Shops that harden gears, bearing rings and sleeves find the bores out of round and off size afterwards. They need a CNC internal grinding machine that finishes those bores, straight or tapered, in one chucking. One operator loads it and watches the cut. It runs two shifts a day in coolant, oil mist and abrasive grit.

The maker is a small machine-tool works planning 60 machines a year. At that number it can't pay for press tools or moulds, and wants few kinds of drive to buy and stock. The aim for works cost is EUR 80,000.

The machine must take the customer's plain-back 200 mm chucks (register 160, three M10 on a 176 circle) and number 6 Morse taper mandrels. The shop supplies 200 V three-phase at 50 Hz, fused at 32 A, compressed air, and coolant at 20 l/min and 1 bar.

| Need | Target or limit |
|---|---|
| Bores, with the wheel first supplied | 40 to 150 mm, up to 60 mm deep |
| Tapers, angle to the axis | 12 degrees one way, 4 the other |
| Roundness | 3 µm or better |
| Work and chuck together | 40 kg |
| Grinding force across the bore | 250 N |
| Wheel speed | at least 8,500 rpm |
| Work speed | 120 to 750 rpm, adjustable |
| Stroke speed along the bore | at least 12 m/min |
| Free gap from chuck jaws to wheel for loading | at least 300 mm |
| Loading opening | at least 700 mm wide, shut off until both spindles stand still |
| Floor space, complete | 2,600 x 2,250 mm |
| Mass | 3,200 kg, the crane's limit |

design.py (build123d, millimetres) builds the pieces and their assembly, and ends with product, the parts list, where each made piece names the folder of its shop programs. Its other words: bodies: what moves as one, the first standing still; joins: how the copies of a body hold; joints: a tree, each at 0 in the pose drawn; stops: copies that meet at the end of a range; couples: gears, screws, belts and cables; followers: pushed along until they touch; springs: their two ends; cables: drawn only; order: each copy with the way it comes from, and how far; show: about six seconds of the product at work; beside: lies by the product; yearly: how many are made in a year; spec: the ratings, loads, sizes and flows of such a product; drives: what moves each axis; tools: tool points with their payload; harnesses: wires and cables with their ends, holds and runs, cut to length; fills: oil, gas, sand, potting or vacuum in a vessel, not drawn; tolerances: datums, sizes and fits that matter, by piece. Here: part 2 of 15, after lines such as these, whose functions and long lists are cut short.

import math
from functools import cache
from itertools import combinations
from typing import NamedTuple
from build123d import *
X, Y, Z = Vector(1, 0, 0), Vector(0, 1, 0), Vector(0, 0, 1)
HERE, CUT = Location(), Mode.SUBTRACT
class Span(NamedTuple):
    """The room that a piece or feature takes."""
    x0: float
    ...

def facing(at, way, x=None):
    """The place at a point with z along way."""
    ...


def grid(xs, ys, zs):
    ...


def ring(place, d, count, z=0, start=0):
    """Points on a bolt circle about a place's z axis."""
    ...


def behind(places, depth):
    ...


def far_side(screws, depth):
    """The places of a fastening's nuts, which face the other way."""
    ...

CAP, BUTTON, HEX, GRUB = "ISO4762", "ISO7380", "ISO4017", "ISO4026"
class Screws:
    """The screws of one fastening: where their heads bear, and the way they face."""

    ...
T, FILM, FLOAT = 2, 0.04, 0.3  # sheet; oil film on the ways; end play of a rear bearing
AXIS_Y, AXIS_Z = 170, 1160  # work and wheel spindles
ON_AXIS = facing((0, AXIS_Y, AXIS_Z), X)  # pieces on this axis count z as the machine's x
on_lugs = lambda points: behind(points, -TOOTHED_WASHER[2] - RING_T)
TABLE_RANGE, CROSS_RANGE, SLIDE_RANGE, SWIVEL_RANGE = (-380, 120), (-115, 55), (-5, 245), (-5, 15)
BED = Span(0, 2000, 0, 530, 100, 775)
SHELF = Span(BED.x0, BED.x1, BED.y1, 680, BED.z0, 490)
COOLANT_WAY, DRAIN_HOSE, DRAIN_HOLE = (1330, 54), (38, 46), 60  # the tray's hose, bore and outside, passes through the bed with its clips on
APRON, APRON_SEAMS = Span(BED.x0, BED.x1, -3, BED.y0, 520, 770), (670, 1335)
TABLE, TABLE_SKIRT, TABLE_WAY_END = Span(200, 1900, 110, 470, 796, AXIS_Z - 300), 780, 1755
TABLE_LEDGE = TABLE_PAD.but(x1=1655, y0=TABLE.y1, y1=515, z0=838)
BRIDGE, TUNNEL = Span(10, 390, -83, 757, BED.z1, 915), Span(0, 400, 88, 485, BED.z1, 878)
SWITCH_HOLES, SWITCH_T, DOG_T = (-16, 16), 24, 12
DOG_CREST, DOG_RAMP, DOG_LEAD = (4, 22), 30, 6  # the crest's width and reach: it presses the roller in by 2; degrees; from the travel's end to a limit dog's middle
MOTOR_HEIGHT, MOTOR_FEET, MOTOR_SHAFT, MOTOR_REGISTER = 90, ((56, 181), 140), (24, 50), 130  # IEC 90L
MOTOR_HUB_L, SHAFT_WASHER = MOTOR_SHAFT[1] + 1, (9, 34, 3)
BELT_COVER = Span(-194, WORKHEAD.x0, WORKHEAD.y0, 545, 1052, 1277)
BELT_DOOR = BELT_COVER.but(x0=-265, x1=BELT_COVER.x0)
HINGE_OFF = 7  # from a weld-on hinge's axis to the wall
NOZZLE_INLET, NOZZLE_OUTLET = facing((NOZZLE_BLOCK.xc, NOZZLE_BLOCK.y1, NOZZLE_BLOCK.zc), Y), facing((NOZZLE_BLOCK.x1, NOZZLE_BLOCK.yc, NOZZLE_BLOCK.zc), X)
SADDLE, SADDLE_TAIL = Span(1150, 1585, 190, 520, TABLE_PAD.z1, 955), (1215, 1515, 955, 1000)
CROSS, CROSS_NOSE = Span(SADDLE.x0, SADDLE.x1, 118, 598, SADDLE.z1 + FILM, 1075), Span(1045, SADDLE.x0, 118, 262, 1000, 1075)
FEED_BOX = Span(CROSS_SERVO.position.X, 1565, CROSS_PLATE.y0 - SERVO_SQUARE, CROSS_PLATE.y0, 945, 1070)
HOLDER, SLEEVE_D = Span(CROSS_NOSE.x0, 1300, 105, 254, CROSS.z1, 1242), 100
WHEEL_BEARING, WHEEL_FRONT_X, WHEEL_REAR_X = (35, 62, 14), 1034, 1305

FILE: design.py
WHEEL_NUT, WHEEL_TAIL_NUT, WHEEL_PULLEY_SEAT, WHEEL_NECK, SLEEVE_BORE = (35, 50, 9), (25, 38, 7), 28, 33, 46
QUILL_PILOT, QUILL_THREAD = (17, 14), (16, 38)  # diameter and depth in the spindle's nose; M16 x 1.5
PRELOAD_X, PRELOAD_SPRING = WHEEL_REAR_X - 16, {"wire": 0.9, "outer": 5, "active_coils": 8, "free_length": 15.5, "fitted_length": 12}  # 340 N in all
PRELOAD_SPRINGS = [Rot(0, 0, 45 * k) * Pos((SLEEVE_BORE + WHEEL_BEARING[1]) / 4, 0, PRELOAD_X) for k in range(8)]
SLEEVE_X, COLLAR_D, WHEEL_CAP_X, WHEEL_NOSE_X, WHEEL_TAIL_X = (1022, 1345), 112, 1005, 992, 1433
SPINDLE_FLATS, QUILL_FLATS = (30, WHEEL_NOSE_X, WHEEL_NOSE_X + 10), (27, WHEEL_NOSE_X - 10, WHEEL_NOSE_X)
WHEEL_CAP_SCREWS = Screws(CAP, 5, 20, -X, ring(ON_AXIS, 88, 4, WHEEL_CAP_X + 6, 45))
WHEEL_REAR_SCREWS = Screws(CAP, 5, 20, X, ring(ON_AXIS, 82, 4, SLEEVE_X[1] + 6, 45))
WHEEL_D, WHEEL_X, QUILL_D = 32, (907, 935), 20
WHEEL_WASHER = (5.3, 14, 2.5)
WHEEL_SCREW = Screws(BUTTON, 5, 10, -X, [(WHEEL_X[0] - WHEEL_WASHER[2], AXIS_Y, AXIS_Z)])
WHEEL_PULLEY_D, WHEEL_MOTOR_PULLEY_D, WHEEL_PULLEY_X, WHEEL_BELT_X, WHEEL_BELT_T = 50, 175, (1374, 1424), (1382, 1416), 2
WHEEL_MOTOR = facing((1440, 370, 1215), -X, -Y)
WHEEL_PULLEY_SCREW, CROWN, PULLEY_WEB, PULLEY_HUB = Screws(CAP, 8, 20, -X, [(WHEEL_MOTOR * Pos(0, 0, MOTOR_HUB_L + SHAFT_WASHER[2])).position]), 0.3, 12, 56
STAND_T, STAND_SLOT, STAND_CLAMP_HOLES = 12, 20, [(535, 1130), (535, 1315), (292, 1318)]  # the stand slides to tighten the belt
MOTOR_STAND, MOTOR_STAND_FOOT = Span(1428, 1428 + STAND_T, 272, 562, 1110, 1340), Span(1428, 1580, 272, 481, CROSS.z1, CROSS.z1 + STAND_T)
STAND_SKIRT = MOTOR_STAND.but(y0=MOTOR_STAND_FOOT.y1 + 6, z0=CROSS.z1 + 2)  # behind the foot the plate goes down to the slide and shuts the belt's room
GUSSET_T, GUSSET_SNIPE, GUSSET_NOSE = 10, 22, 30  # a gusset on each side of the motor lifts the stand's first mode far above the motor's 48 to 58 Hz
FRONT_GUSSET, REAR_GUSSET = (Span(MOTOR_STAND.x1, MOTOR_STAND_FOOT.x1 - 8, y, y + GUSSET_T, MOTOR_STAND_FOOT.z1, z) for y, z in ((MOTOR_STAND.y0, 1160), (MOTOR_STAND_FOOT.y1 - GUSSET_T, 1325)))
GUSSET_WINDOW = REAR_GUSSET.but(x0=MOTOR_STAND.x0 - 10, x1=MOTOR_STAND.x1 + 40, z0=CROSS.z1 - 10, z1=1185)  # a spanner reaches the motor's lower bolt through it
STAND_WASHERS = [Pos(p) for p in grid((1492, 1558), (306, 448), [MOTOR_STAND_FOOT.z1])]
MOTOR_STAND_SCREWS = Screws(HEX, 12, 35, Z, [p.position + Z * 2.5 for p in STAND_WASHERS])
TENSION_BLOCK = Span(1478, 1568, 492, 535, CROSS.z1, 1105)
TENSION_BLOCK_SCREWS = Screws(CAP, 8, 45, Z, grid((TENSION_BLOCK.x0 + 15, TENSION_BLOCK.x1 - 15), [TENSION_BLOCK.yc], [TENSION_BLOCK.z1]))
TENSION_SCREW = Screws(CAP, 6, 65, Y, [(TENSION_BLOCK.xc, TENSION_BLOCK.y1, MOTOR_STAND_FOOT.zc)])
WHEEL_MOTOR_SCREWS = Screws(HEX, 10, 20, X, ring(WHEEL_MOTOR, 165, 4, -10, 45))
WHEEL_GUARD, WHEEL_GUARD_KNEE, WHEEL_GUARD_NOTCH = Span(1310, CROSS.x1 - T, 45, 575, CROSS.z1, 1345), (1215, 225), (1445, 268)
WHEEL_GUARD_SCREWS = Screws(BUTTON, 5, 10, Z, grid((1340, 1530), [30], [FEED_BOX.z1 + T]) + grid((1335, 1420), [589], [CROSS.z1 + T]))
GUARD_BACK_FOOT = Span(WHEEL_GUARD.x0 - T, WHEEL_GUARD.x0 + 22, 280, 550, CROSS.z1, CROSS.z1 + 10)  # the back stays on the slide, and the guard draws off through the hood's open end
GUARD_BACK_SCREWS = Screws(BUTTON, 5, 10, Z, grid([GUARD_BACK_FOOT.x1 - 9], (GUARD_BACK_FOOT.y0 + 20, GUARD_BACK_FOOT.y1 - 20), [CROSS.z1 + T]))
GUARD_POST = Span(WHEEL_GUARD.x1 - 16, WHEEL_GUARD.x1, WHEEL_GUARD_NOTCH[1] - 20, WHEEL_GUARD_NOTCH[1], CROSS.z1 + T, WHEEL_GUARD.z1 - T)
GUARD_BAFFLE = GUARD_POST.but(x0=MOTOR_STAND.x1, x1=GUARD_POST.x0, y0=GUARD_POST.y1 - T)  # it keeps fingers from the belt
GUARD_SIDE_SCREWS = Screws(BUTTON, 6, 12, X, grid([CROSS.x1], [GUARD_POST.yc], (1092, 1325)))
GUARD_GRIP, GUARD_GRIP_AT = (80, 28, 14), facing((1460, WHEEL_GUARD.y0, 1150), -Y, Z)  # span, stand-off, bar
GUARD_GRIP_SCREWS = Screws(BUTTON, 6, 12, Y, [(GUARD_GRIP_AT * Pos(u * GUARD_GRIP[0] / 2, 0, -T)).position for u in (-1, 1)])
# Upright and box pass under the hood's slope with the cross slide right forward, for which their front edges are lowered
UPRIGHT = [(1075, 1098), (1175, 1098), (1175, 1302), (1140, 1302), (1126, 1202, 10), (1080, 1181), (1075, 1144)]
UPRIGHT_Y, UPRIGHT_BOX = (HOLDER.y0 - 20, HOLDER.y0), Span(1105, 1175, HOLDER.y0, 165, 1290, 1358)
UPRIGHT_BOX_EAVE, UPRIGHT_BOX_FOOT = 1316, (1146, 1256)
CLAMP_BAR, REST_BLOCK = Span(1075, 1175, UPRIGHT_Y[0] - 16, UPRIGHT_Y[0], 1110, 1136), Span(1058, 1120, UPRIGHT_Y[0] - 8, HOLDER.y0, 1074, 1098)
UPRIGHT_SCREWS = Screws(HEX, 10, 50, -Y, grid((1093, 1158), [CLAMP_BAR.y0], [CLAMP_BAR.zc]))
REST_SCREWS = Screws(CAP, 6, 25, -Y, grid((1070, 1108), [REST_BLOCK.y0 + 13], [REST_BLOCK.zc]))
UPRIGHT_BOX_SCREWS = Screws(CAP, 5, 20, -Y, grid([1160], [UPRIGHT_Y[0] + 6], (1266, 1291)))
COOLANT_BLOCK = Span(1122, FEED_BOX.x0, 6, 90, 1034, 1068)
COOLANT_SCREWS = Screws(CAP, 6, 25, -X, grid([COOLANT_BLOCK.x0 + 12], [76], (1042, 1059)))
COOLANT_VALVES = [facing((COOLANT_BLOCK.x0, y, COOLANT_BLOCK.zc), -X, -Y) for y in (20, 54)]
COOLANT_VALVE_L, COOLANT_PLUG = 48, facing((COOLANT_BLOCK.x1 - 8, COOLANT_BLOCK.y0, COOLANT_BLOCK.zc), -Y)
GUARD_NOZZLE_AT = NOZZLE_OUTLET * Pos(0, 0, COOLANT_VALVE_L) * Rot(0, 0, 14)
COOLANT_INLET = Pos(COOLANT_BLOCK.xc, 37, COOLANT_BLOCK.z1)
JUNCTION, STRIP, LUG_T = (225, 118, 44), (36, 105, 30), 4  # box and terminal strip: width, height, depth; the lugs of cased units
JUNCTION_T, JUNCTION_RIM, JUNCTION_GASKET = 3, 17, 2  # the box is welded tight, and its lid lies on a gasket all round
JUNCTION_ROOM, JUNCTION_LID_Z = Span(-JUNCTION[0] / 2, JUNCTION[0] / 2, -JUNCTION[1] / 2, JUNCTION[1] / 2, 0, JUNCTION[2]), JUNCTION[2] + JUNCTION_GASKET
STRIP_PITCH, STRIP_SCREW = 8.5, (10, 26)  # a way's two screws: from the middle, and the height of their heads
STRIP_WAYS = [STRIP_PITCH * (k - 5.5) for k in range(12)]
lugs = lambda at, size: [(at * Pos(0, v * (size[1] / 2 + 9), LUG_T)).position for v in (-1, 1)]
WHEEL_JUNCTION, UNIT_JUNCTION = facing((CROSS.x1, 455, 1016), X), facing((938, 1565, 230), -X, Y)
JUNCTION_LID_HOLES = [(u * (JUNCTION[0] / 2 - 10), v * (JUNCTION[1] / 2 - 10)) for u in (-1, 0, 1) for v in (-1, 1)]
WHEEL_JUNCTION_SCREWS = Screws(BUTTON, 6, 12, X, [(WHEEL_JUNCTION * Pos(u, 15, JUNCTION_T)).position for u in (-75, 75)])
WHEEL_LID_SCREWS = Screws(BUTTON, 5, 8, X, [(WHEEL_JUNCTION * Pos(u, v, JUNCTION_LID_Z + T)).position for u, v in JUNCTION_LID_HOLES])
GLAND_HOLES = [facing((-JUNCTION[0] / 2, v, 21), -X) for v in (-31, -1)] + [facing((u, side * JUNCTION[1] / 2, 27), Y * side) for u, side in ((-88, -1), (88, -1), (88, 1))]
JUNCTION_STRIP = Pos(0, -6, JUNCTION_T) * Rot(0, 0, 90)
JUNCTION_STUD = Pos(-35, 28)  # for the earth
WHEEL_BOX_EARTH, UNIT_BOX_EARTH = (at * JUNCTION_STUD * Pos(0, 0, JUNCTION_T) for at in (WHEEL_JUNCTION, UNIT_JUNCTION))
WHEEL_STRIP, UNIT_STRIP = WHEEL_JUNCTION * JUNCTION_STRIP, UNIT_JUNCTION * JUNCTION_STRIP
WHEEL_STRIP_SCREWS, UNIT_STRIP_SCREWS = Screws(BUTTON, 5, 8, X, lugs(WHEEL_STRIP, STRIP)), Screws(BUTTON, 5, 8, -X, lugs(UNIT_STRIP, STRIP))
strip_nuts = lambda screws: far_side(screws, LUG_T + T)
lid_nuts = lambda screws: far_side(screws, 2 * T)
JUNCTION_GLANDS = [WHEEL_JUNCTION * p for p in GLAND_HOLES]
CROSS_SWITCH = facing((CROSS.x1, 268, 992), X, -Y)
CROSS_SWITCH_SCREWS = Screws(CAP, 5, 35, X, [(CROSS_SWITCH * Pos(u, 8, SWITCH_T)).position for u in SWITCH_HOLES])
CROSS_DOGS = [facing((SADDLE.x1, y, 933), X, -Y) for y in (260, CROSS_SWITCH.position.Y + CROSS_RANGE[1] + DOG_LEAD)]  # reference point and rear limit
CROSS_DOG_SCREWS = Screws(CAP, 5, 20, X, [(p * Pos(0, v, DOG_T - 5)).position for p in CROSS_DOGS for v in (-8, 8)])
FRONT_SWITCH = facing((CROSS.x0, 440, CROSS_SWITCH.position.Z), -X, Y)  # the front limit, on the slide's other side
FRONT_SWITCH_SCREWS = Screws(CAP, 5, 35, -X, [(FRONT_SWITCH * Pos(u, 8, SWITCH_T)).position for u in SWITCH_HOLES])
FRONT_DOG = facing((SADDLE.x0, FRONT_SWITCH.position.Y + CROSS_RANGE[0] - DOG_LEAD, CROSS_DOGS[0].position.Z), -X, Y)
FRONT_DOG_SCREWS = Screws(CAP, 5, 20, -X, [(FRONT_DOG * Pos(0, v, DOG_T - 5)).position for v in (-8, 8)])
CHAIN_Y, CHAIN_H, CHAIN_BEND, CHAIN_R, CHAIN_ENDS = (545, 625), 40, (1800, 700), 165, (1540, 1350)
CHAIN_BAND, CHAIN_LEG, CHAIN_PITCH = 3, 255, 55
CHAIN_LANES = {"wheel motor": 558, "cross switches": 570, "cross servo": 581, "mist": 593, "coolant": 607}  # side by side
COMB = (22, 38, 13)  # the teeth of each end bracket's strain relief comb: from, to, height over the chain's floor
CHAIN_FLOOR = CHAIN_BEND[1] + CHAIN_R - CHAIN_H / 2
CHAIN_BRACKET = Span(CHAIN_ENDS[0], CHAIN_ENDS[0] + 70, TABLE.y1, CHAIN_Y[1], 801, TABLE_LEDGE.z0 - 3)
CHAIN_DECK = Span(CHAIN_BRACKET.x1 + 10, CHAIN_BRACKET.x1 + 45, CHAIN_Y[0] - 10, CHAIN_Y[1], 887, 892)  # the bracket's arm over the chain holds the fixed ends of the cross slide's loops
CABLE_POCKET = Span(CROSS.x0 - 20, CROSS.x0 + 85, 515, CROSS.y1 + 20, 1053, CROSS.z1 + 20)  # the cables climb onto the slide here, under the dresser's arm
CHAIN_BRACKET_SCREWS = Screws(CAP, 8, 20, Y, grid((CHAIN_BRACKET.x0 + 15, CHAIN_BRACKET.x1 - 15), [TABLE.y1 + 5], [815]))
CHAIN_SCREWS = Screws(CAP, 5, 20, Z, grid([CHAIN_ENDS[0] + 10], (565, 605), [CHAIN_FLOOR + 4]))
CHAIN_TRAY, CHAIN_TRAY_T = Span(CHAIN_ENDS[1] - 10, 1870, CHAIN_Y[0] - 4, SHELF.y1 - 8, SHELF.z1, CHAIN_BEND[1] - CHAIN_R - CHAIN_H / 2), 3  # it carries the lower run over the gutter
CHAIN_TRAY_SCREWS = Screws(BUTTON, 6, 12, Z, grid((CHAIN_TRAY.x0 + 30, CHAIN_TRAY.xc, CHAIN_TRAY.x1 - 30), [CHAIN_TRAY.y1 - 14], [SHELF.z1 + CHAIN_TRAY_T]))
CHAIN_END_SCREWS = Screws(BUTTON, 5, 10, Z, grid([CHAIN_ENDS[1] + 10], (565, 605), [CHAIN_TRAY.z1 + 4]))
CHAIN_NUTS = far_side(CHAIN_END_SCREWS, 4 + CHAIN_TRAY_T)

# ---------------------------------------------------------------- dresser
POST_FOOT, POST, POST_ARM = Span(627, 773, 500, 655, BED.z1, 800), Span(655, 745, 565, 655, 800, 1185), Span(665, 765, 322, 600, 1080, 1122)
POST_SCREWS = Screws(CAP, 12, 45, Z, grid((640, 760), (517, 640), [POST_FOOT.z1]))
ACTUATOR = Span(695, POST_ARM.x1, POST_ARM.y0, 392, POST_ARM.z1, 1200)
ACTUATOR_SCREWS = Screws(CAP, 6, 65, Z, grid((704, 756), (331, 383), [ACTUATOR.z1 - 25]))
DRESSER_SENSORS = [facing((ACTUATOR.x0, ACTUATOR.yc + v, AXIS_Z + w), -X) for v, w in ((0, 20), (-20, 0))]  # parked and down
DRESSER_SWING, DRESSER_REACH, ARM_SEATS = 90, 142, (16.02, 10.02)  # up from the dressing position; from the pivot to the diamond; holes for shaft and diamond
DRESSER_AT = facing((ACTUATOR.x1, ACTUATOR.yc, AXIS_Z), X) * Rot(0, 0, 180 - DRESSER_SWING)
DIAMOND_AT, JET_PORT = DRESSER_AT * facing((DRESSER_REACH, 0, 14), X), facing((POST_ARM.x1, 350, POST_ARM.z0 + 11), X)
JET_START = (JET_PORT * Pos(0, 0, -25)).position  # a drilling throws coolant at the diamond
JET = Plane(JET_START, z_dir=Vector(DIAMOND_AT.position.X, ACTUATOR.yc - DRESSER_REACH, AXIS_Z) - JET_START).location
JET_D, JET_BOSS = 4.2, (14, 37)  # the drill starts square on a boss
ARM_SET_SCREW = Screws(GRUB, 6, 8, Plane(DRESSER_AT).y_dir, [(DRESSER_AT * Pos(0, 16, 14)).position])
DIAMOND_SET_SCREW = Screws(GRUB, 6, 8, Plane(DRESSER_AT).y_dir, [(DRESSER_AT * Pos(DRESSER_REACH - 30, 13, 14)).position])

# ---------------------------------------------------------------- tray, hood and door; profiles are (y, z)
TRAY_X, TRAY_FRONT, TRAY_BACK, TRAY_TOP, TRAY_LIP = (395, 2003), (-167, 938), (135, 893), 1005, 30
TRAY_FALL = (TRAY_FRONT[1] - TRAY_BACK[1]) / (TRAY_BACK[0] - TRAY_FRONT[0])
under_tray = lambda y: TRAY_FRONT[1] - (y - TRAY_FRONT[0]) * TRAY_FALL
on_tray = lambda y: under_tray(y) + T * math.hypot(1, TRAY_FALL)
TRAY_UP = Vector(0, TRAY_FALL, 1).normalized()
SILL_Y, BRACKET_W, BRACKET_X, BRACKET_Y = (-136, -106), 58, (420, 1933), (-150, 90)
BRACKET_SCREWS = Screws(CAP, 8, 30, Z, grid([x + 20 for x in BRACKET_X], (25, 62), [BED.z1 + 14]))
TRAY_LUG, TRAY_LUG_Y = Span(-10, 0, -60, 60, -20, 0), -42  # welded under the tray beside each bracket
TRAY_LUGS = [facing((x, TRAY_LUG_Y, under_tray(TRAY_LUG_Y)), TRAY_UP) for x in BRACKET_X]
TRAY_SCREWS = Screws(CAP, 6, 65, X, [(lug * Pos(BRACKET_W, v, -9)).position for lug in TRAY_LUGS for v in (-46, 46)])
# The tray empties at its lowest line into a sump in front of the table; the sump's depth drives 35 l/min into the hose
TRAY_SUMP, SUMP_REACH = Span(COOLANT_WAY[0] - 70, COOLANT_WAY[0] + 70, COOLANT_WAY[1] - 50, COOLANT_WAY[1] + 50, 835, 884), TRAY_BACK[0] - 5  # from z1 its back leans out over the table
TRAY_MOUTH, TRAY_MOUTH_Y, TRAY_DRAIN = (130, 80), 85, facing((*COOLANT_WAY, TRAY_SUMP.z0), -Z)

WEEP, WEEP_X = (40, 8), range(500, 1901, 200)  # slots under door bar and sill drain the door's track into the tray: length, height
weeps = lambda y0, y1: [Span(x - WEEP[0] / 2, x + WEEP[0] / 2, y0, y1, on_tray(y0) - WEEP[1], on_tray(y0) + WEEP[1]) for x in WEEP_X]
DOOR_BAR = Span(*TRAY_X, -152, -144, on_tray(-152), on_tray(-152) + 30)
DOOR_X, DOOR_LINE = (1181, 1995), [(-160, 955), (-160, 1272), (70, 1434), (625, 1434), (625, 1398)]
HOOD_X, HOOD_LINE = (1195, 2003), [(-110, TRAY_TOP), (-135, TRAY_TOP), (-135, 1259), (78, 1409), (600, 1409), (600, 1362)]
BUFFER, RIB_W, HOOD_RIB_Z, DOOR_RIB_Z = (12, 3), 20, TRAY_TOP + 2 * T + 1, DOOR_BAR.z1 + 5
DOOR_BUFFERS, DOOR_RANGE = [facing((x, -149, 990), way) for x, way in zip(TRAY_X, (-X, X))], (TRAY_X[0] + BUFFER[1] - DOOR_X[0], TRAY_X[1] - BUFFER[1] - DOOR_X[1])
DOOR_TOE = (SILL_Y[0] + 9, TRAY_TOP - 2 * T)  # a toe on each rib runs under the sill's flange and keeps the door on its bar
DOOR_ENTRY = -340  # here the toes drop through two notches, before the hood is fitted
SILL_NOTCHES = [Span(x + DOOR_ENTRY - 5, x + DOOR_ENTRY + 5, SILL_Y[0] - 1, DOOR_TOE[0] + 3, DOOR_TOE[1], TRAY_TOP) for x in DOOR_X]
WINDOW_MARGIN, WINDOW_SILL, WINDOW_HEAD, WINDOW_R, PANE_T, PANE_LAP = 40, 1073, 42, 45, 6, 22
PANE_GASKET, GASKET_EDGE = 2, 3  # rubber lets a pane grow with the heat; its edge stands into the window
TOP_WINDOW, TOP_WINDOW_R = Span(DOOR_X[0] + WINDOW_MARGIN, DOOR_X[1] - WINDOW_MARGIN, 115, 420, DOOR_LINE[2][1] - T, DOOR_LINE[2][1]), 20
DOOR_SLOPE = Vector(0, DOOR_LINE[2][0] - DOOR_LINE[1][0], DOOR_LINE[2][1] - DOOR_LINE[1][1]).normalized()
# A steel frame inside clamps each pane; its screws go into tapped studs that are welded to the back of the skin
PANE_DEPTH, FRAME_LAP, FRAME_EDGE, FRAME_SCREW_OFF, PANE_STANDOFF = T + PANE_GASKET + PANE_T, 35, 2, 29, 8


def frame_screws(place, width, rows, sides):
    """The screws of one flat part of a frame, about a place on the skin: rows of four across the window, and pairs at its sides."""
    spots = [(u * (width - 80) / 6, v) for u in (-3, -1, 1, 3) for v in rows] + [(u * (width / 2 + FRAME_SCREW_OFF), v) for u in (-1, 1) for v in sides]
    return Screws(BUTTON, 5, 8, -Plane(place).z_dir, [(place * Pos(u, v, -PANE_DEPTH - T)).position for u, v in spots])


def window_screws(line, x):
    """Those of a front window, below and above its knee."""
    knee, width = Vector(sum(x) / 2, *line[-4]), x[1] - x[0] - 2 * WINDOW_MARGIN
    slope = Vector(knee.X, *line[-3]) - knee
    return [frame_screws(facing(knee, -Y), width, [WINDOW_SILL - knee.Z - FRAME_SCREW_OFF], [-70]),
            frame_screws(facing(knee, X.cross(slope)), width, [slope.length - WINDOW_HEAD + FRAME_SCREW_OFF], [120])]


FRAME_SCREWS = {"Hood": window_screws(HOOD_LINE, HOOD_X), "Door": window_screws(DOOR_LINE, DOOR_X),
                "Top": [frame_screws(Pos(TOP_WINDOW.xc, 0, TOP_WINDOW.z1), TOP_WINDOW.x1 - TOP_WINDOW.x0, (TOP_WINDOW.y0 - FRAME_SCREW_OFF, TOP_WINDOW.y1 + FRAME_SCREW_OFF), [TOP_WINDOW.yc])]}
PANE_STANDOFFS = {name: [place for screws in sets for place in far_side(screws, PANE_DEPTH + T)] for name, sets in FRAME_SCREWS.items()}
DOOR_GRIP, DOOR_GRIP_AT, DOOR_KNOB_AT = (180, 38, 24), facing((1590, DOOR_LINE[0][0], 1034), -Y), facing((1200, DOOR_LINE[0][0], 1036), -Y)
DOOR_GRIP_SCREWS = Screws(BUTTON, 6, 12, Y, [(p * Pos(0, 0, -T)).position for p in (DOOR_GRIP_AT * Pos(-DOOR_GRIP[0] / 2, 0), DOOR_GRIP_AT * Pos(DOOR_GRIP[0] / 2, 0), DOOR_KNOB_AT)])
REAR_BAR, REAR_BAR_WALL = Span(400, TRAY_X[1], 600, 660, 1355, 1395), 4
ROLLER_D, ROLLER_X = 26, (DOOR_X[0] + 70, DOOR_X[1] - 70)
FRONT_ROLLERS = [facing((x, DOOR_LINE[0][0] + T, DOOR_BAR.z1 + ROLLER_D / 2), Y) for x in ROLLER_X]
REAR_ROLLERS = [facing((x, DOOR_LINE[-1][0] - T, REAR_BAR.z1 + ROLLER_D / 2), -Y) for x in ROLLER_X]
ROLLER_NUTS = [place * Rot(180, 0, 0) for place in behind(FRONT_ROLLERS + REAR_ROLLERS, T)]
FLAP_AT = facing(Vector(1506, *DOOR_LINE[2]) - DOOR_SLOPE * (WINDOW_HEAD + 1), X.cross(DOOR_SLOPE))  # on the door's skin, under the hinge pin
FLAP, FLAP_PIN = (105, 78, 5), 8
FLAP_HINGE_SCREWS = Screws(BUTTON, 3, 8, X.cross(DOOR_SLOPE), [(FLAP_AT * Pos(u, 9, 6)).position for u in (-11, 11)])
FLAP_SCREWS = Screws(BUTTON, 3, 8, X.cross(DOOR_SLOPE), [(FLAP_AT * Pos(u, -11, 6.5)).position for u in (-11, 11)])
WALL = Span(REAR_BAR.x0, 1000, REAR_BAR.y1, SHELF.y1, BED.z1, 1430)
WALL_BAY = WALL.but(y0=700, y1=700 + T, z1=REAR_BAR.z0 + 3)  # under the bar the wall stands back from the chuck guard's wing at full swivel and travel
WALL_HOLES, WALL_WAYS = [(624, 1251), (702, 1251), (624, 1178)], [(435, 1250), (810, 1100)]  # the coolant hoses pass through the last two
WALL_NOTCH = Span(WALL.x0 - 10, WALL.x0 + 40, WALL_BAY.y0, WALL_BAY.y1, 1018, 1056)  # the swivel plate's corner swings through it
WALL_SCREWS = Screws(BUTTON, 6, 12, Z, grid((450, 600, 760), [671], [BED.z1 + T]))
REAR_BAR_SCREWS = Screws(CAP, 5, 70, -Y, grid((450, 720, 950, 1110), [REAR_BAR.y0], [REAR_BAR.zc]))
HOOD_REAR_SCREWS = Screws(CAP, 5, 70, -Y, grid((1300, 1580, 1860), [REAR_BAR.y0 - T], [REAR_BAR.zc]))
BAR_SLEEVE, BAR_SLEEVE_HOLE = (6, 10, REAR_BAR.y1 - REAR_BAR.y0 - REAR_BAR_WALL), 10.2  # each screw clamps the bar's back wall through a sleeve
BAR_SLEEVES = [facing((p.position.X, REAR_BAR.y0, REAR_BAR.zc), Y) for p in REAR_BAR_SCREWS.places + HOOD_REAR_SCREWS.places]
BAR_PLUG, BAR_PLUGS = (2, 14), [facing((x, REAR_BAR.yc, REAR_BAR.zc), way) for x, way in ((REAR_BAR.x0, -X), (REAR_BAR.x1, X))]  # head, shank
HOOD_FOOT_SCREWS = Screws(BUTTON, 5, 10, Z, grid((1260, 1600, 1940), [-120], [TRAY_TOP + T]))
RIB_SCREWS = Screws(BUTTON, 5, 8, X, [(HOOD_X[1], 14, 1346), (HOOD_X[1], 484, 1398)])
RIB_NUTS = far_side(RIB_SCREWS, T)
SILL_NUTS = lid_nuts(HOOD_FOOT_SCREWS)
# A spring bolt in the switch holds the door's tongue until the standstill monitor finds the spindles at rest
INTERLOCK, TONGUE = Span(404, 484, 634, 658, REAR_BAR.z1, 1423), Span(DOOR_X[0] + 60, DOOR_X[0] + 108, 640, 652, 1411, 1414)
TONGUE_FOOT = Span(TONGUE.x1 - 13, TONGUE.x1 + 40, DOOR_LINE[-1][0], DOOR_LINE[-1][0] + 4, 1404, 1426)
TONGUE_SCREWS = Screws(BUTTON, 5, 10, Y, grid((TONGUE_FOOT.x1 - 30, TONGUE_FOOT.x1 - 8), [TONGUE_FOOT.y1], [TONGUE_FOOT.zc]))
TONGUE_NUTS = far_side(TONGUE_SCREWS, TONGUE_FOOT.y1 - TONGUE_FOOT.y0 + T)
REAR_BAR_NUTS = far_side(REAR_BAR_SCREWS, REAR_BAR.y1 - REAR_BAR.y0 + T) + far_side(HOOD_REAR_SCREWS, REAR_BAR.y1 - REAR_BAR.y0 + 2 * T)
INTERLOCK_SCREWS = Screws(CAP, 5, 35, Z, grid((INTERLOCK.x0 + 16, INTERLOCK.xc), [INTERLOCK.yc], [INTERLOCK.z1]))

# ---------------------------------------------------------------- rear cabinet and air set
CABINET, DOOR_DEPTH = Span(WALL.x1, 1918, WALL.y0, 985, 800, WALL.z1), 20
CABINET_DOOR = CABINET.but(y0=CABINET.y1, y1=CABINET.y1 + DOOR_DEPTH)
CABINET_HINGES = [facing((CABINET.x0 - HINGE_OFF, CABINET.y1, z), Z, X) for z in (900, 1330)]
DOOR_SWING, CABINET_STOP_AT = 120, CABINET_HINGES[0] * Pos(0, 0, 45)
LEG_X, LEG_T, LEG_W, LEG_WAY = (1160, 1830), 5, 60, (768, 687)
LEG_SCREWS = Screws(HEX, 12, 35, Y, grid([x - 35 for x in LEG_X], [SHELF.y1 + LEG_T], (290, 390)))
CABINET_SCREWS = Screws(CAP, 8, 20, Z, grid([x - 35 for x in LEG_X], (730, 930), [CABINET.z0 + T]))
BAY_HOLE = (1868, 740)  # the hoses leave the cabinet here
PARTITION = Span(1775, 1775 + T, CABINET.y0 + T, CABINET.y1 - T, CABINET.z0 + T, CABINET.z1 - T)  # it keeps the hoses from the switchgear
PARTITION_SEAL = CABINET_DOOR.but(x0=PARTITION.xc - 7, x1=PARTITION.xc + 7, y1=CABINET_DOOR.y1 - T, z0=CABINET.z0 + 19, z1=CABINET.z1 - 19)  # in the door, from gasket to gasket
PARTITION_WAY, MAINS_GLAND = facing((PARTITION.x1, 745, 845), X), facing((1032, 745, CABINET.z0), -Z)
FILTER, FILTER_HOLE = (150, 12), 125  # the fan blows in low, and the air leaves high in the door
FAN_AT, OUTLET_AT = facing((CABINET.x0, 850, 910), -X), facing((1600, CABINET_DOOR.y1, 1300), Y)
CABINET_EYES = [Pos(x, 695, CABINET.z1) for x in (1045, 1877)]
SIDE_PANEL = Span(CABINET.x1, CABINET.x1 + T, CABINET.y0 + 2, CABINET.y1 - 2, CABINET.z0 + 2, CABINET.z1 - 2)
SIDE_PANEL_SCREWS = Screws(BUTTON, 5, 10, X, grid([SIDE_PANEL.x1], (676, 970), (814, 1182, 1412)))
SIDE_SLOTS, SIDE_HOLE = [(744, 1245, 100, 30), (809, 1245, 100, 30), (704, 1055, 96, 30)], (826, 1143)
DATA_PLATE = Span(SIDE_PANEL.x1, SIDE_PANEL.x1 + 1, 880, 955, 1132, 1166)
MIST_COVER = Span(SIDE_PANEL.x1, 1985, 699, 805, 1350, 1428)
COOLANT_SOLENOID = Span(MIST_COVER.x0, MIST_COVER.x1 - T, MIST_COVER.y0 + 8, MIST_COVER.y1 - 8, MIST_COVER.z0 + 6, MIST_COVER.z1 - 10)
SMALL_OUTLETS, SOLENOID_OUTLET = [facing((1960, y, COOLANT_SOLENOID.z0), -Z) for y in (719, 741)], facing((1960, 780, COOLANT_SOLENOID.z0), -Z)
SOLENOID_INLET, SOLENOID_WAY = facing((1955, COOLANT_SOLENOID.y1, 1388), Y), (COOLANT_SOLENOID.yc, 1380)
SOLENOID_SCREWS = Screws(BUTTON, 5, 10, -X, grid([SIDE_PANEL.x0], (724, 780), [SOLENOID_WAY[1]]))
MIST_COVER_SCREWS = Screws(BUTTON, 5, 10, X, grid([MIST_COVER.x1], (724, 780), [1408]))
AIR_X, AIR_Z, AIR_Y = 1968, 1066, {"lubricator": 762, "regulator": 846, "filter": 906, "coupling": 1030}
AIR_BRACKET = Span(SIDE_PANEL.x1, SIDE_PANEL.x1 + 3, 785, 895, AIR_Z - 15, AIR_Z + 48)
AIR_SCREWS = Screws(BUTTON, 5, 10, X, grid([AIR_BRACKET.x1], (800, 880), [1103]))
SIDE_PANEL_NUTS, AIR_NUTS = lid_nuts(SIDE_PANEL_SCREWS), far_side(AIR_SCREWS, AIR_BRACKET.x1 - SIDE_PANEL.x0)
MIST_UNIT = Span(LEG_X[1], LEG_X[1] + 80, 800, 960, 645, 700)  # the cabinet's door swings 15 over its filter
MIST_FILTER = Pos(MIST_UNIT.xc + 3, MIST_UNIT.y1 + 95, MIST_UNIT.zc - 2)
MIST_SCREWS = Screws(BUTTON, 5, 10, X, grid([LEG_X[1] + LUG_T], (815, 945), [770]))
GEAR_PLATE, GEAR_T = Span(1040, 1760, CABINET.y0 + T, CABINET.y0 + 17, 835, 1395), 3  # switchgear; its bare tapped holes bond rails, drives and earth bar
on_gear_plate = lambda x, z: facing((x, GEAR_PLATE.y1, z), Y, -X)
GEAR_NUTS = [on_gear_plate(x, z) for x in (GEAR_PLATE.x0 + 16, GEAR_PLATE.x1 - 16) for z in (GEAR_PLATE.z0 + 16, GEAR_PLATE.z1 - 16)]
GEAR_STUDS, DOOR_STUD = behind(GEAR_NUTS, GEAR_PLATE.y1 - CABINET.y0), facing((1060, CABINET_DOOR.y1, 1110), -Y, -Z)
DOOR_EARTH = DOOR_STUD * Pos(0, 0, T)
CONTROLLER, AMPLIFIER, TRANSFORMER, EARTH_BAR = (220, 150, 130), (65, 170, 170), (140, 125, 130), (16, 100, 12)
CONTROLLER_AT, AMPLIFIERS, TRANSFORMER_AT = on_gear_plate(1190, 1275), [on_gear_plate(x, 1280) for x in (1390, 1490)], on_gear_plate(1660, 1265)
EARTH_BAR_AT = on_gear_plate(1062, 1275)
GEAR_SCREWS = Screws(BUTTON, 5, 10, Y, [p for unit in [(CONTROLLER_AT, CONTROLLER), (TRANSFORMER_AT, TRANSFORMER), (EARTH_BAR_AT, EARTH_BAR), *((a, AMPLIFIER) for a in AMPLIFIERS)]
    for p in lugs(*unit)])
DIN_L, DIN_Z, DIN_HOLES, DUCT, DUCT_Z, SLOT_PITCH = 640, (1055, 887), (-305, 0, 305), (40, 60), (1150, 960), 20
DUCT_T, DIN_T, DUCT_HOLES = 2, 1, (-DIN_L / 4, DIN_L / 4)
DUCTS = [on_gear_plate(GEAR_PLATE.xc, z) for z in DUCT_Z]
DUCT_SCREWS = Screws(BUTTON, 5, 8, Y, [(p * Pos(u, 0, DUCT_T)).position for p in DUCTS for u in DUCT_HOLES])
DIN_RAILS = [on_gear_plate(GEAR_PLATE.xc, z) for z in DIN_Z]
DIN_SCREWS = Screws(BUTTON, 5, 8, Y, [(p * Pos(u, 0, DIN_T)).position for p in DIN_RAILS for u in DIN_HOLES])
BREAKERS, CONTACTORS = [on_gear_plate(x, DIN_Z[0]) for x in (1150, 1210, 1270, 1330)], [on_gear_plate(x, DIN_Z[0]) for x in (1450, 1510)]
SUPPLY_AT, RELAY_AT = (on_gear_plate(x, DIN_Z[0]) for x in (1580, 1670))
CONTROL_BREAKER, CONTROL_BREAKER_AT = (36, 85, 70), on_gear_plate(1390, DIN_Z[0])
TERMINAL_ROWS = [on_gear_plate(GEAR_PLATE.xc + side * 150, DIN_Z[1]) for side in (-1, 1)]
BREAKER, CONTACTOR, SUPPLY, RELAY, TERMINAL_ROW = (54, 85, 70), (45, 80, 90), (60, 120, 115), (68, 100, 110), (260, 55, 48)
ISOLATOR_AT, ISOLATOR_BODY = facing((CABINET.x0, 860, 1300), -X), (44, 54, 55)  # its contact block
ISOLATOR_SCREWS = Screws(BUTTON, 3, 8, X, [(ISOLATOR_AT * Pos(u, 0, -T)).position for u in (-28, 28)])
DUCT_GATES = range(-290, 311, 60)  # a finger is broken out of the ducts' walls at each of these, for the thick branches
DATA_SOCKETS, DATA_DEPTH, MOTOR_SOCKET, MOTOR_DEPTH, SCREEN_TAB = {"read head": -68, "console": -98}, 108, 14, 125, (12, 62, 2)  # under controller and amplifiers; each cable is tied to a tab

# ---------------------------------------------------------------- inverter cabinet on the bed's left end
SIDE_CABINET = Span(-182, BED.x0, 222, 782, 268, 716)
SIDE_DOOR = SIDE_CABINET.but(x0=SIDE_CABINET.x0 - DOOR_DEPTH, x1=SIDE_CABINET.x0)
SIDE_FRAME_W, SIDE_RIM_H = 30, 12  # the door's gasket presses on a raised rim
SIDE_RIMS = [Pos(SIDE_CABINET.x0, SIDE_CABINET.yc, SIDE_CABINET.zc) * Rot(turn, 0, 0) for turn in (0, 180)]
SIDE_HINGES = [facing((SIDE_CABINET.x0, SIDE_CABINET.y0 - HINGE_OFF, z), Z, Y) for z in (340, 590)]
SIDE_PLATE = Span(-T - 5, -T, 262, 742, 302, 680)
SIDE_CABINET_SCREWS = Screws(CAP, 8, 20, -X, grid([SIDE_PLATE.x0], (280, 668), (320, 660)))
INVERTER, INVERTER_AT = (185, 130, 150), facing((SIDE_PLATE.x0, 394, 525), -X, -Y)
STRIPS = [facing((SIDE_PLATE.x0, 570, z), -X, -Y) for z in (419, 559)]
INVERTER_LUGS, INVERTER_KEYPAD = [(u * (INVERTER[0] / 2 - 7), v * (INVERTER[1] / 2 - 1)) for u in (-1, 1) for v in (-1, 1)], Span(30, INVERTER[0] / 2, -22, 54, INVERTER[2] - 14, INVERTER[2] + 1)
INVERTER_SCREWS = Screws(BUTTON, 5, 10, -X, [*((INVERTER_AT * Pos(u, v, LUG_T)).position for u, v in INVERTER_LUGS), *(p for strip in STRIPS for p in lugs(strip, STRIP))])
SIDE_CABLE_HOLES = [(628, z) for z in (440, 500, 560)]
SIDE_STUDS = [facing((SIDE_DOOR.x0, SIDE_DOOR.y0 + 45, z), X) for z in (SIDE_DOOR.z0 + 45, SIDE_DOOR.z1 - 60)]
SIDE_DOOR_EARTH, SIDE_EARTHS = SIDE_STUDS[0] * Pos(0, 0, T), [facing((-T, 242, z), -X, way) for z, way in ((385, -Z), (405, Z))]
SIDE_EARTH_SCREWS = Screws(BUTTON, 6, 12, -X, [p.position for p in on_lugs(SIDE_EARTHS)])
SHELF_BRACKETS, SHELF_BRACKET = [Pos(0, y) for y in (292, 652)], Span(-175, BED.x0, -60, 55, 145, SIDE_CABINET.z0)  # the cabinet stands on them
SHELF_SCREWS = Screws(CAP, 8, 20, -X, grid([-LEG_T], [p.position.Y - 35 for p in SHELF_BRACKETS], (165, 220)))
SIDE_FLOOR_SCREWS = Screws(CAP, 8, 20, Z, grid((-150, -45), [p.position.Y + 30 for p in SHELF_BRACKETS], [SIDE_CABINET.z0 + T]))

# ---------------------------------------------------------------- latches, gaskets and cable ways; a quarter turn brings a cam behind its lip
CAM_L, CAM_T, GASKET_W = 40, 4, 14
BELT_STRIKER = Span(BELT_COVER.x0, BELT_COVER.x0 + T, BELT_COVER.y1 - 22, BELT_COVER.y1 - T, 1140, 1190)
BELT_LATCH = facing((BELT_DOOR.x0, BELT_DOOR.y1 - 48, BELT_STRIKER.zc), -X, Z)
CABINET_LATCH = facing((CABINET.x1 - 48, CABINET_DOOR.y1, CABINET.zc), Y, Z)
SIDE_LATCH = facing((SIDE_DOOR.x0, SIDE_DOOR.y1 - 56, SIDE_DOOR.zc), -X, Z)
PLUG_AT = facing((1900, 1480, 36), Y)
CONSOLE_WAY, BED_WAY, STATION_WAY = (1450, 652), (1440, 300), (214, 32)
MOTOR_GLAND, INTERLOCK_GLAND = facing((-30, SIDE_CABINET.y1, 615), Y), facing((CABINET.x0, 720, 1390), -X)

# ---------------------------------------------------------------- stations; places on a panel are (u, v) from its lower left corner
PANEL_T, KEY, KEY_PITCH, BOARD_GAP, BOARD_T, BOARD_R, BOARD_HOLE, STANDOFF_D = 3, 19, 23, 12, 1.6, 2, 3.2, 4.2
RING_NUT, ON_BOARD = (22, 29, 6), Pos(0, 0, -BOARD_GAP - BOARD_T)
DEVICE_HOLE, DEVICE_NOTCH, TICK = 22.3, (3.2, 24.1), (6, 0.5)  # IEC 60947-5-1: the notch's width, and the size across it
SELECTOR_D = {"selector": 26, "feed selector": 35}
PENDANT = Span(1000, 1590, 213, 465, 1445, 1778)
PENDANT_FACE = facing((PENDANT.x0, PENDANT.y0 - PANEL_T, PENDANT.z0), -Y)
KEY_FACE, KEY_WINDOW, KEY_PLATE = PENDANT_FACE * Pos(0, 0, -PANEL_T), (27, 222, 29, 304), (20, 232, 20, 313)  # the keys stand on a plate behind the panel
on_pendant = lambda spots, z=0: [PENDANT_FACE * Pos(u, v, z) for u, v in spots]
on_keys = lambda spots, z=0: on_pendant(spots, z - PANEL_T)
PENDANT_SCREWS = Screws(BUTTON, 5, 10, -Y, [p.position for p in on_pendant([(u, v) for u in (11, 200, 390, 579) for v in (11, 322)] + [(11, 168), (579, 168)])])
KEYPAD = [(43 + KEY_PITCH * i, 113 - KEY_PITCH * j) for i in range(3) for j in range(4) if (i, j) != (2, 3)] + [(125, 113 - KEY_PITCH * j) for j in range(4)]
PENDANT_KEYS = {"ivory": KEYPAD + [(125, 141), (101, 182), (125, 182), (194, 182), (194, 219), (194, 251), (194, 283)], "green": [(194, 141 - 32.5 * j) for j in range(4)],
    "red": [(170, 141 - 32.5 * j) for j in range(3)]}
LONG_DISPLAY, SHORT_DISPLAY = (101, 20), (38, 19)
LONG_DISPLAYS, SHORT_DISPLAYS = [(84, 283 - 32 * j) for j in range(3)], [(52, 182), (52, 141)]
PENDANT_BOARD, PENDANT_STUDS = (22, 244, 22, 311), [(u, v) for u in (28, 212) for v in (28, 162, 305)] + [(147, 92), (147, 235)]
PENDANT_PLUG, LAMP_PLUG, PENDANT_LEADS = (160, 296), (160, 268), [(234, 40 + 12 * k) for k in range(21)]  # sockets on the board's back
DEVICE_DEPTH, METER_DEPTH, PILOT_DEPTH = 42, 45, 16  # from the panel's face to their lugs
METER, METERS, PILOTS = (68, 21), [(286, 284), (286, 245)], [(349, 300), (349, 283), (349, 266), (353, 167), (427, 167), (502, 167)]
COLUMNS, ROWS = (285, 372, 448, 525), (53, 128, 206, 268)
PENDANT_SELECTORS = [(COLUMNS[i], ROWS[j]) for i, j in ((0, 0), (1, 0), (2, 0), (1, 1), (2, 1), (3, 1), (1, 2), (2, 2), (3, 2))]
FEED_SELECTORS = [(u, ROWS[1]) for u in COLUMNS[1:]]  # roughing, middle and finishing rates
PENDANT_DEVICES = {"pot": (COLUMNS[0], ROWS[2]), "joystick": (COLUMNS[0], ROWS[1]), "blank": (COLUMNS[2], ROWS[3]), "lamp": (COLUMNS[3], ROWS[3]), "stop": (COLUMNS[3], ROWS[0])}
PENDANT_TICKS = [Pos(spot) * Rot(0, 0, 30 * k) * Pos(22, 0) for spot in FEED_SELECTORS for k in range(12)] + [Pos(PENDANT_DEVICES["pot"]) * Rot(0, 0, 30 * k - 60) * Pos(20, 0) for k in range(11)]
PENDANT_GRIP = (175, 50, 22)
PENDANT_GRIPS = [facing((x, 240, 1560), way, Z) for x, way in ((PENDANT.x0, -X), (PENDANT.x1, X))]
LEFT_GRIP_SCREWS = Screws(BUTTON, 6, 12, X, [(PENDANT_GRIPS[0] * Pos(u * PENDANT_GRIP[0] / 2, 0, -T)).position for u in (-1, 1)])
RIGHT_GRIP_SCREWS = Screws(BUTTON, 6, 12, -X, [(PENDANT_GRIPS[1] * Pos(u * PENDANT_GRIP[0] / 2, 0, -T)).position for u in (-1, 1)])
PENDANT_EYE = Pos(1566, 240, PENDANT.z1)
PENDANT_PIVOT, PENDANT_SWING, SLEEVE_Z, SLEEVE_DEPTH, PIVOT_D = (PENDANT.xc, 760), 25, (1520, 1620), 104, 60
POST_D, POST_BORE, ARM_BORE, ARM_FLANGE, ARM_SLEEVE, POST_FLANGE, PENDANT_AXIS = 76, 40, 50, 140, 90, (140, 12), facing((PENDANT.xc, PENDANT.y1, sum(SLEEVE_Z) / 2), Y)
STOP_SLOT = (round(PIVOT_D * math.sin(math.radians(PENDANT_SWING) + math.asin(8 / PIVOT_D)), 1), 10)  # the stop screw runs in it
STOP_SLOT_ROOM = Span(-STOP_SLOT[0] / 2, STOP_SLOT[0] / 2, POST_BORE / 4, PIVOT_D, *(sum(SLEEVE_Z) / 2 + side * STOP_SLOT[1] / 2 for side in (-1, 1)))
DOUBLER_T = 6
DOUBLER = Span(PENDANT.xc - 100, PENDANT.xc + 100, CABINET.y0 + 2 * T, CABINET.y1 - T, CABINET.z1 - T - DOUBLER_T, CABINET.z1 - T)
PENDANT_POST_SCREWS = Screws(CAP, 6, 25, Z, ring(Pos(*PENDANT_PIVOT), 116, 6, CABINET.z1 + POST_FLANGE[1]))
PENDANT_DOUBLER = DOUBLER.but(y0=PENDANT.y1 - T - DOUBLER_T, y1=PENDANT.y1 - T, z0=PENDANT.z0 + 2 * T, z1=PENDANT.z1 - 2 * T)
PENDANT_ARM_SCREWS = Screws(CAP, 8, 20, -Y, ring(PENDANT_AXIS, 112, 4, -T - DOUBLER_T, 45))
PENDANT_STOP_SCREW = Screws(GRUB, 8, 35, Y, [(PENDANT_PIVOT[0], PENDANT_PIVOT[1] + 60, sum(SLEEVE_Z) / 2)])
PENDANT_STOP_NUT = PENDANT_STOP_SCREW.places[0] * Pos(0, 0, -8)
LAMP_FOOT, LAMP_PIVOT, LAMP_TILT, LAMP_SIZE = Span(1020, 1080, 222, 268, PENDANT.z1, 1812), (1052, 245, 1842), 11, (122, 132)
LAMP_AT, LAMP_MIDDLE, LAMP_RIBS = Pos(LAMP_PIVOT) * Rot(0, LAMP_TILT, 0), Pos(-52 - LAMP_SIZE[0] / 2, 0, -8), [Pos(p) for p in ring(HERE, LAMP_SIZE[0] - 10, 8, start=22.5)]
LAMP_BEZEL, LAMP_GLASS = 6, (102, 3)
LAMP_ENDS = [LAMP_AT * LAMP_MIDDLE * Rot(turn, 0, 0) * Pos(0, 0, LAMP_SIZE[1] / 2 - LAMP_BEZEL) for turn in (180, 0)]
LAMP_SCREWS = Screws(BUTTON, 6, 12, -Z, grid((1034, 1066), [LAMP_FOOT.yc], [PENDANT.z1 - T]))
LAMP_FOOT_HEADS = [Pos(p) for p in grid((LAMP_FOOT.x0 + 7, LAMP_FOOT.x1 - 5), (LAMP_FOOT.y0 + 6, LAMP_FOOT.y1 - 6), [LAMP_FOOT.z1])]
CONSOLE_X, CONSOLE_LINE = (1240, 1660), [(APRON.y0, 628), (-75, 628), (-188, 722), (-188, 756), (-118, 891), (APRON.y0, 891)]
CONSOLE_UP = Vector(0, CONSOLE_LINE[4][0] - CONSOLE_LINE[3][0], CONSOLE_LINE[4][1] - CONSOLE_LINE[3][1])
CONSOLE_FACE = facing((CONSOLE_X[0], *CONSOLE_LINE[3]), X.cross(CONSOLE_UP).normalized()) * Pos(0, 0, PANEL_T)
CONSOLE_BELLY = facing((CONSOLE_X[0], *CONSOLE_LINE[1]), X.cross(Vector(0, CONSOLE_LINE[2][0] - CONSOLE_LINE[1][0], CONSOLE_LINE[2][1] - CONSOLE_LINE[1][1])).normalized())
on_console = lambda spots, z=0: [CONSOLE_FACE * Pos(u, v, z) for u, v in spots]
CONSOLE_PANEL, CONSOLE_WINDOW, CONSOLE_BOARD, BELLY_PLATE = (4, 416, 4, 148), (18, 404, 14, 138), (160, 402, 16, 136), (6, 414, 6, 141)
CONSOLE_SCREWS = Screws(CAP, 8, 20, -Y, grid((1290, 1610), [APRON.y0 - T], (690, 745)))
CONSOLE_PANEL_SCREWS = Screws(BUTTON, 5, 10, X.cross(CONSOLE_UP).normalized(), [p.position for p in on_console([(u, v) for u in (10, 410) for v in (11, 141)])])
BELLY_SCREWS = Screws(BUTTON, 5, 8, Plane(CONSOLE_BELLY).z_dir, [(CONSOLE_BELLY * Pos(u, v, T)).position for u in (15, 210, 405) for v in (15, 132)])
CONSOLE_COLUMNS = [183 + 34 * i for i in range(7)]
CONSOLE_KEYS = {"ivory": [(u, 64) for u in CONSOLE_COLUMNS] + [(CONSOLE_COLUMNS[3], 116), (CONSOLE_COLUMNS[6], 116), (CONSOLE_COLUMNS[6], 29)],
    "green": [(u, 116) for u in CONSOLE_COLUMNS[4:6]] + [(u, 29) for u in CONSOLE_COLUMNS[:5]], "black": [(CONSOLE_COLUMNS[5], 29)]}
CONSOLE_DISPLAY, CONSOLE_STUDS = (196, 116), [(u, v) for u in (166, 268, 396) for v in (46, 100)]
CONSOLE_PLUG, CONSOLE_LEADS = (245, 127), [(180 + 12 * k, 84) for k in range(4)]  # sockets on the board's back
CONSOLE_SELECTORS, CONSOLE_DEVICES = [(120, 106), (120, 40)], {"joystick": (50, 106), "pot": (50, 40)}
FEED_STATION = Span(36, 392, -259, -186, 794, 1029)
STATION_FACE = facing((FEED_STATION.x0, FEED_STATION.y0 - PANEL_T, FEED_STATION.z0), -Y)
on_station = lambda spots, z=0: [STATION_FACE * Pos(u, v, z) for u, v in spots]
STATION_CARRIER = Span(FEED_STATION.x0, BRIDGE.x1, FEED_STATION.y1, BRIDGE.y0, FEED_STATION.z0, 910)
CARRIER_POCKET = STATION_CARRIER.but(x0=STATION_CARRIER.x1 - 35, y0=STATION_CARRIER.y0 + 8, y1=STATION_CARRIER.y0 + 62, z0=822, z1=896)
STATION_SCREWS = Screws(CAP, 8, 120, -Y, grid((90, 335), [FEED_STATION.y1 - T], (822, 892)))
STATION_PANEL_SCREWS = Screws(BUTTON, 5, 10, -Y, [p.position for p in on_station([(u, v) for u in (10, 178, 346) for v in (10, 118, 225) if (u, v) != (178, 118)])])
PENDANT_NUTS, CONSOLE_NUTS, STATION_NUTS = (far_side(screws, PANEL_T + T) for screws in (PENDANT_SCREWS, CONSOLE_PANEL_SCREWS, STATION_PANEL_SCREWS))
BELLY_NUTS = lid_nuts(BELLY_SCREWS)
STATION_DEVICES = {"selector": (162, 172), "red": (220, 172), "green": (288, 172), "speed": (162, 100), "rate": (162, 40), "dial": (262, 72)}
STATION_STRIP = facing((128, FEED_STATION.y1 - T, 950), -Y, Z)
STATION_STRIP_SCREWS = Screws(BUTTON, 5, 8, -Y, lugs(STATION_STRIP, STRIP))
PENDANT_BOARD_SCREWS = Screws(BUTTON, 3, 8, Y, [p.position for p in on_keys(PENDANT_STUDS, -BOARD_GAP - BOARD_T)])
CONSOLE_BOARD_SCREWS = Screws(BUTTON, 3, 8, -X.cross(CONSOLE_UP).normalized(), [p.position for p in on_console(CONSOLE_STUDS, -BOARD_GAP - BOARD_T)])

# ---------------------------------------------------------------- hydraulic power unit, on the floor behind the machine
TANK, TANK_T, TANK_RIM = Span(950, 1550, 1310, 1700, 60, 340), 3, 28
TANK_GASKET = TANK.but(z0=TANK.z1, z1=TANK.z1 + 2)
TANK_LID = TANK.but(z0=TANK_GASKET.z1, z1=TANK_GASKET.z1 + 8)
TANK_LID_SCREWS = Screws(CAP, 6, 25, Z, grid((TANK.x0 + 17, TANK.xc, TANK.x1 - 17), (TANK.y0 + 15, TANK.y1 - 15), [TANK_LID.z1]))
TANK_NUTS = far_side(TANK_LID_SCREWS, TANK_LID.z1 - TANK.z1 + TANK_T)
BAFFLE = Span(1300, 1300 + TANK_T, TANK.y0 + TANK_T, TANK.y1 - TANK_T, TANK.z0 + TANK_T, 240)  # between return and suction
TANK_BOSSES = [facing((TANK.x1, TANK.yc, z), X) for z in (TANK.z0 + 26, 280)]  # drain and sight glass
STRAP = Span(UNIT_JUNCTION.position.X, TANK.x0, UNIT_JUNCTION.position.Y - 95, UNIT_JUNCTION.position.Y + 95, 200, 230)
PUMP_MOTOR = facing((1260, 1585, TANK_LID.z1 + MOTOR_HEIGHT), X)
PUMP_MOTOR_SCREWS = Screws(HEX, 8, 25, Z, [(PUMP_MOTOR * Pos(u * MOTOR_FEET[1] / 2, 10 - MOTOR_HEIGHT, -w)).position for u in (-1, 1) for w in MOTOR_FEET[0]])
PUMP_FLANGE, PUMP_SPIGOT = (140, 12), (95, 3)  # IEC B14: the motor's spigot centres the pump
PUMP_SCREWS = Screws(HEX, 8, 25, X, ring(PUMP_MOTOR, 115, 4, PUMP_FLANGE[1], 45))
MANIFOLD, PEDESTAL_T, PEDESTAL_FLANGE, PEDESTAL_HOLES = Span(975, 1170, 1335, 1415, 520, 600), 5, 42, [(13, -25), (13, 25)]
PEDESTALS = [Pos(MANIFOLD.x0, MANIFOLD.yc), Pos(MANIFOLD.x1, MANIFOLD.yc) * Rot(0, 0, 180)]
on_pedestals = lambda z: [(p * Pos(u, v, z)).position for p in PEDESTALS for u, v in PEDESTAL_HOLES]
MANIFOLD_SCREWS, PEDESTAL_SCREWS = Screws(CAP, 8, 20, -Z, on_pedestals(MANIFOLD.z0 - PEDESTAL_T)), Screws(CAP, 8, 20, Z, on_pedestals(TANK_LID.z1 + PEDESTAL_T))
VALVES = [facing((MANIFOLD.x0 + u, MANIFOLD.yc, MANIFOLD.z1), Z, -Y) for u in (75, 155)]
NG6_HOLES = [(-20.25, 15.5), (20.25, 16.25), (20.25, -16.25), (-20.25, -15.5)]  # ISO 4401-03, about the middle of the pattern
NG6_PORTS = {"T": (1.25, 10.4), "A": (-7.55, 0), "B": (9.95, 0), "P": (1.25, -10.4)}
NG6_PIN, PORT_SEAL, PORT_SEAL_SEAT = (12.75, -16.25), (9, 1.8), (12.7, 1.4)
BYPASS_H, BYPASS_COIL = 40, 95  # a sandwich valve under the table's links the cylinder's ends for hand feed

VALVE_SEATS = [VALVES[0] * Pos(0, 0, BYPASS_H), VALVES[1]]
PORT_SEALS = [p * Pos(u, v, PORT_SEAL_SEAT[1] / 2) for p in (*VALVES, VALVE_SEATS[0]) for u, v in NG6_PORTS.values()]
# Oil comes down the pressure gallery and leaves by the tank gallery; each valve's A and B go out sideways
PRESSURE_PORT, RETURN_PORT, MAIN_GALLERY = facing((MANIFOLD.x1, MANIFOLD.yc + 2, MANIFOLD.z0 + 18), X), facing((MANIFOLD.x0, MANIFOLD.yc - 21, MANIFOLD.z0 + 38), -X), 15.3
WORK_PORTS = [facing((p.position.X, y, MANIFOLD.z1 - 22), way) for p in VALVES for y, way in ((MANIFOLD.y1, Y), (MANIFOLD.y0, -Y))]
WAY_OIL_PORT, GAUGE_PORT = facing((MANIFOLD.x0 + 100, PRESSURE_PORT.position.Y, MANIFOLD.z0), -Z), facing((MANIFOLD.x0 + 115, MANIFOLD.y0, PRESSURE_PORT.position.Z), -Y)
RELIEF_AT, RELIEF_CAVITY = facing((MANIFOLD.x0 + 40, MANIFOLD.y0, PRESSURE_PORT.position.Z), -Y), ((20, 12), (18, 28), (12, 42))  # M20 x 1.5, side chamber and nose: diameter, depth
MANIFOLD_PLUGS = [facing((p.position.X + NG6_PORTS["T"][1], MANIFOLD.y0, RETURN_PORT.position.Z), -Y) for p in VALVES] + [Pos(RELIEF_AT.position.X, RETURN_PORT.position.Y, MANIFOLD.z1)]
VALVE_SCREWS = [Screws(CAP, 5, length, Z, [(p * Pos(u, v, 40)).position for u, v in NG6_HOLES]) for p, length in zip(VALVE_SEATS, (50 + BYPASS_H, 50))]
UNIT_JUNCTION_SCREWS = Screws(BUTTON, 6, 12, -X, [(UNIT_JUNCTION * Pos(u, 15, JUNCTION_T)).position for u in (-75, 75)])
UNIT_LID_SCREWS = Screws(BUTTON, 5, 8, -X, [(UNIT_JUNCTION * Pos(u, v, JUNCTION_LID_Z + T)).position for u, v in JUNCTION_LID_HOLES])
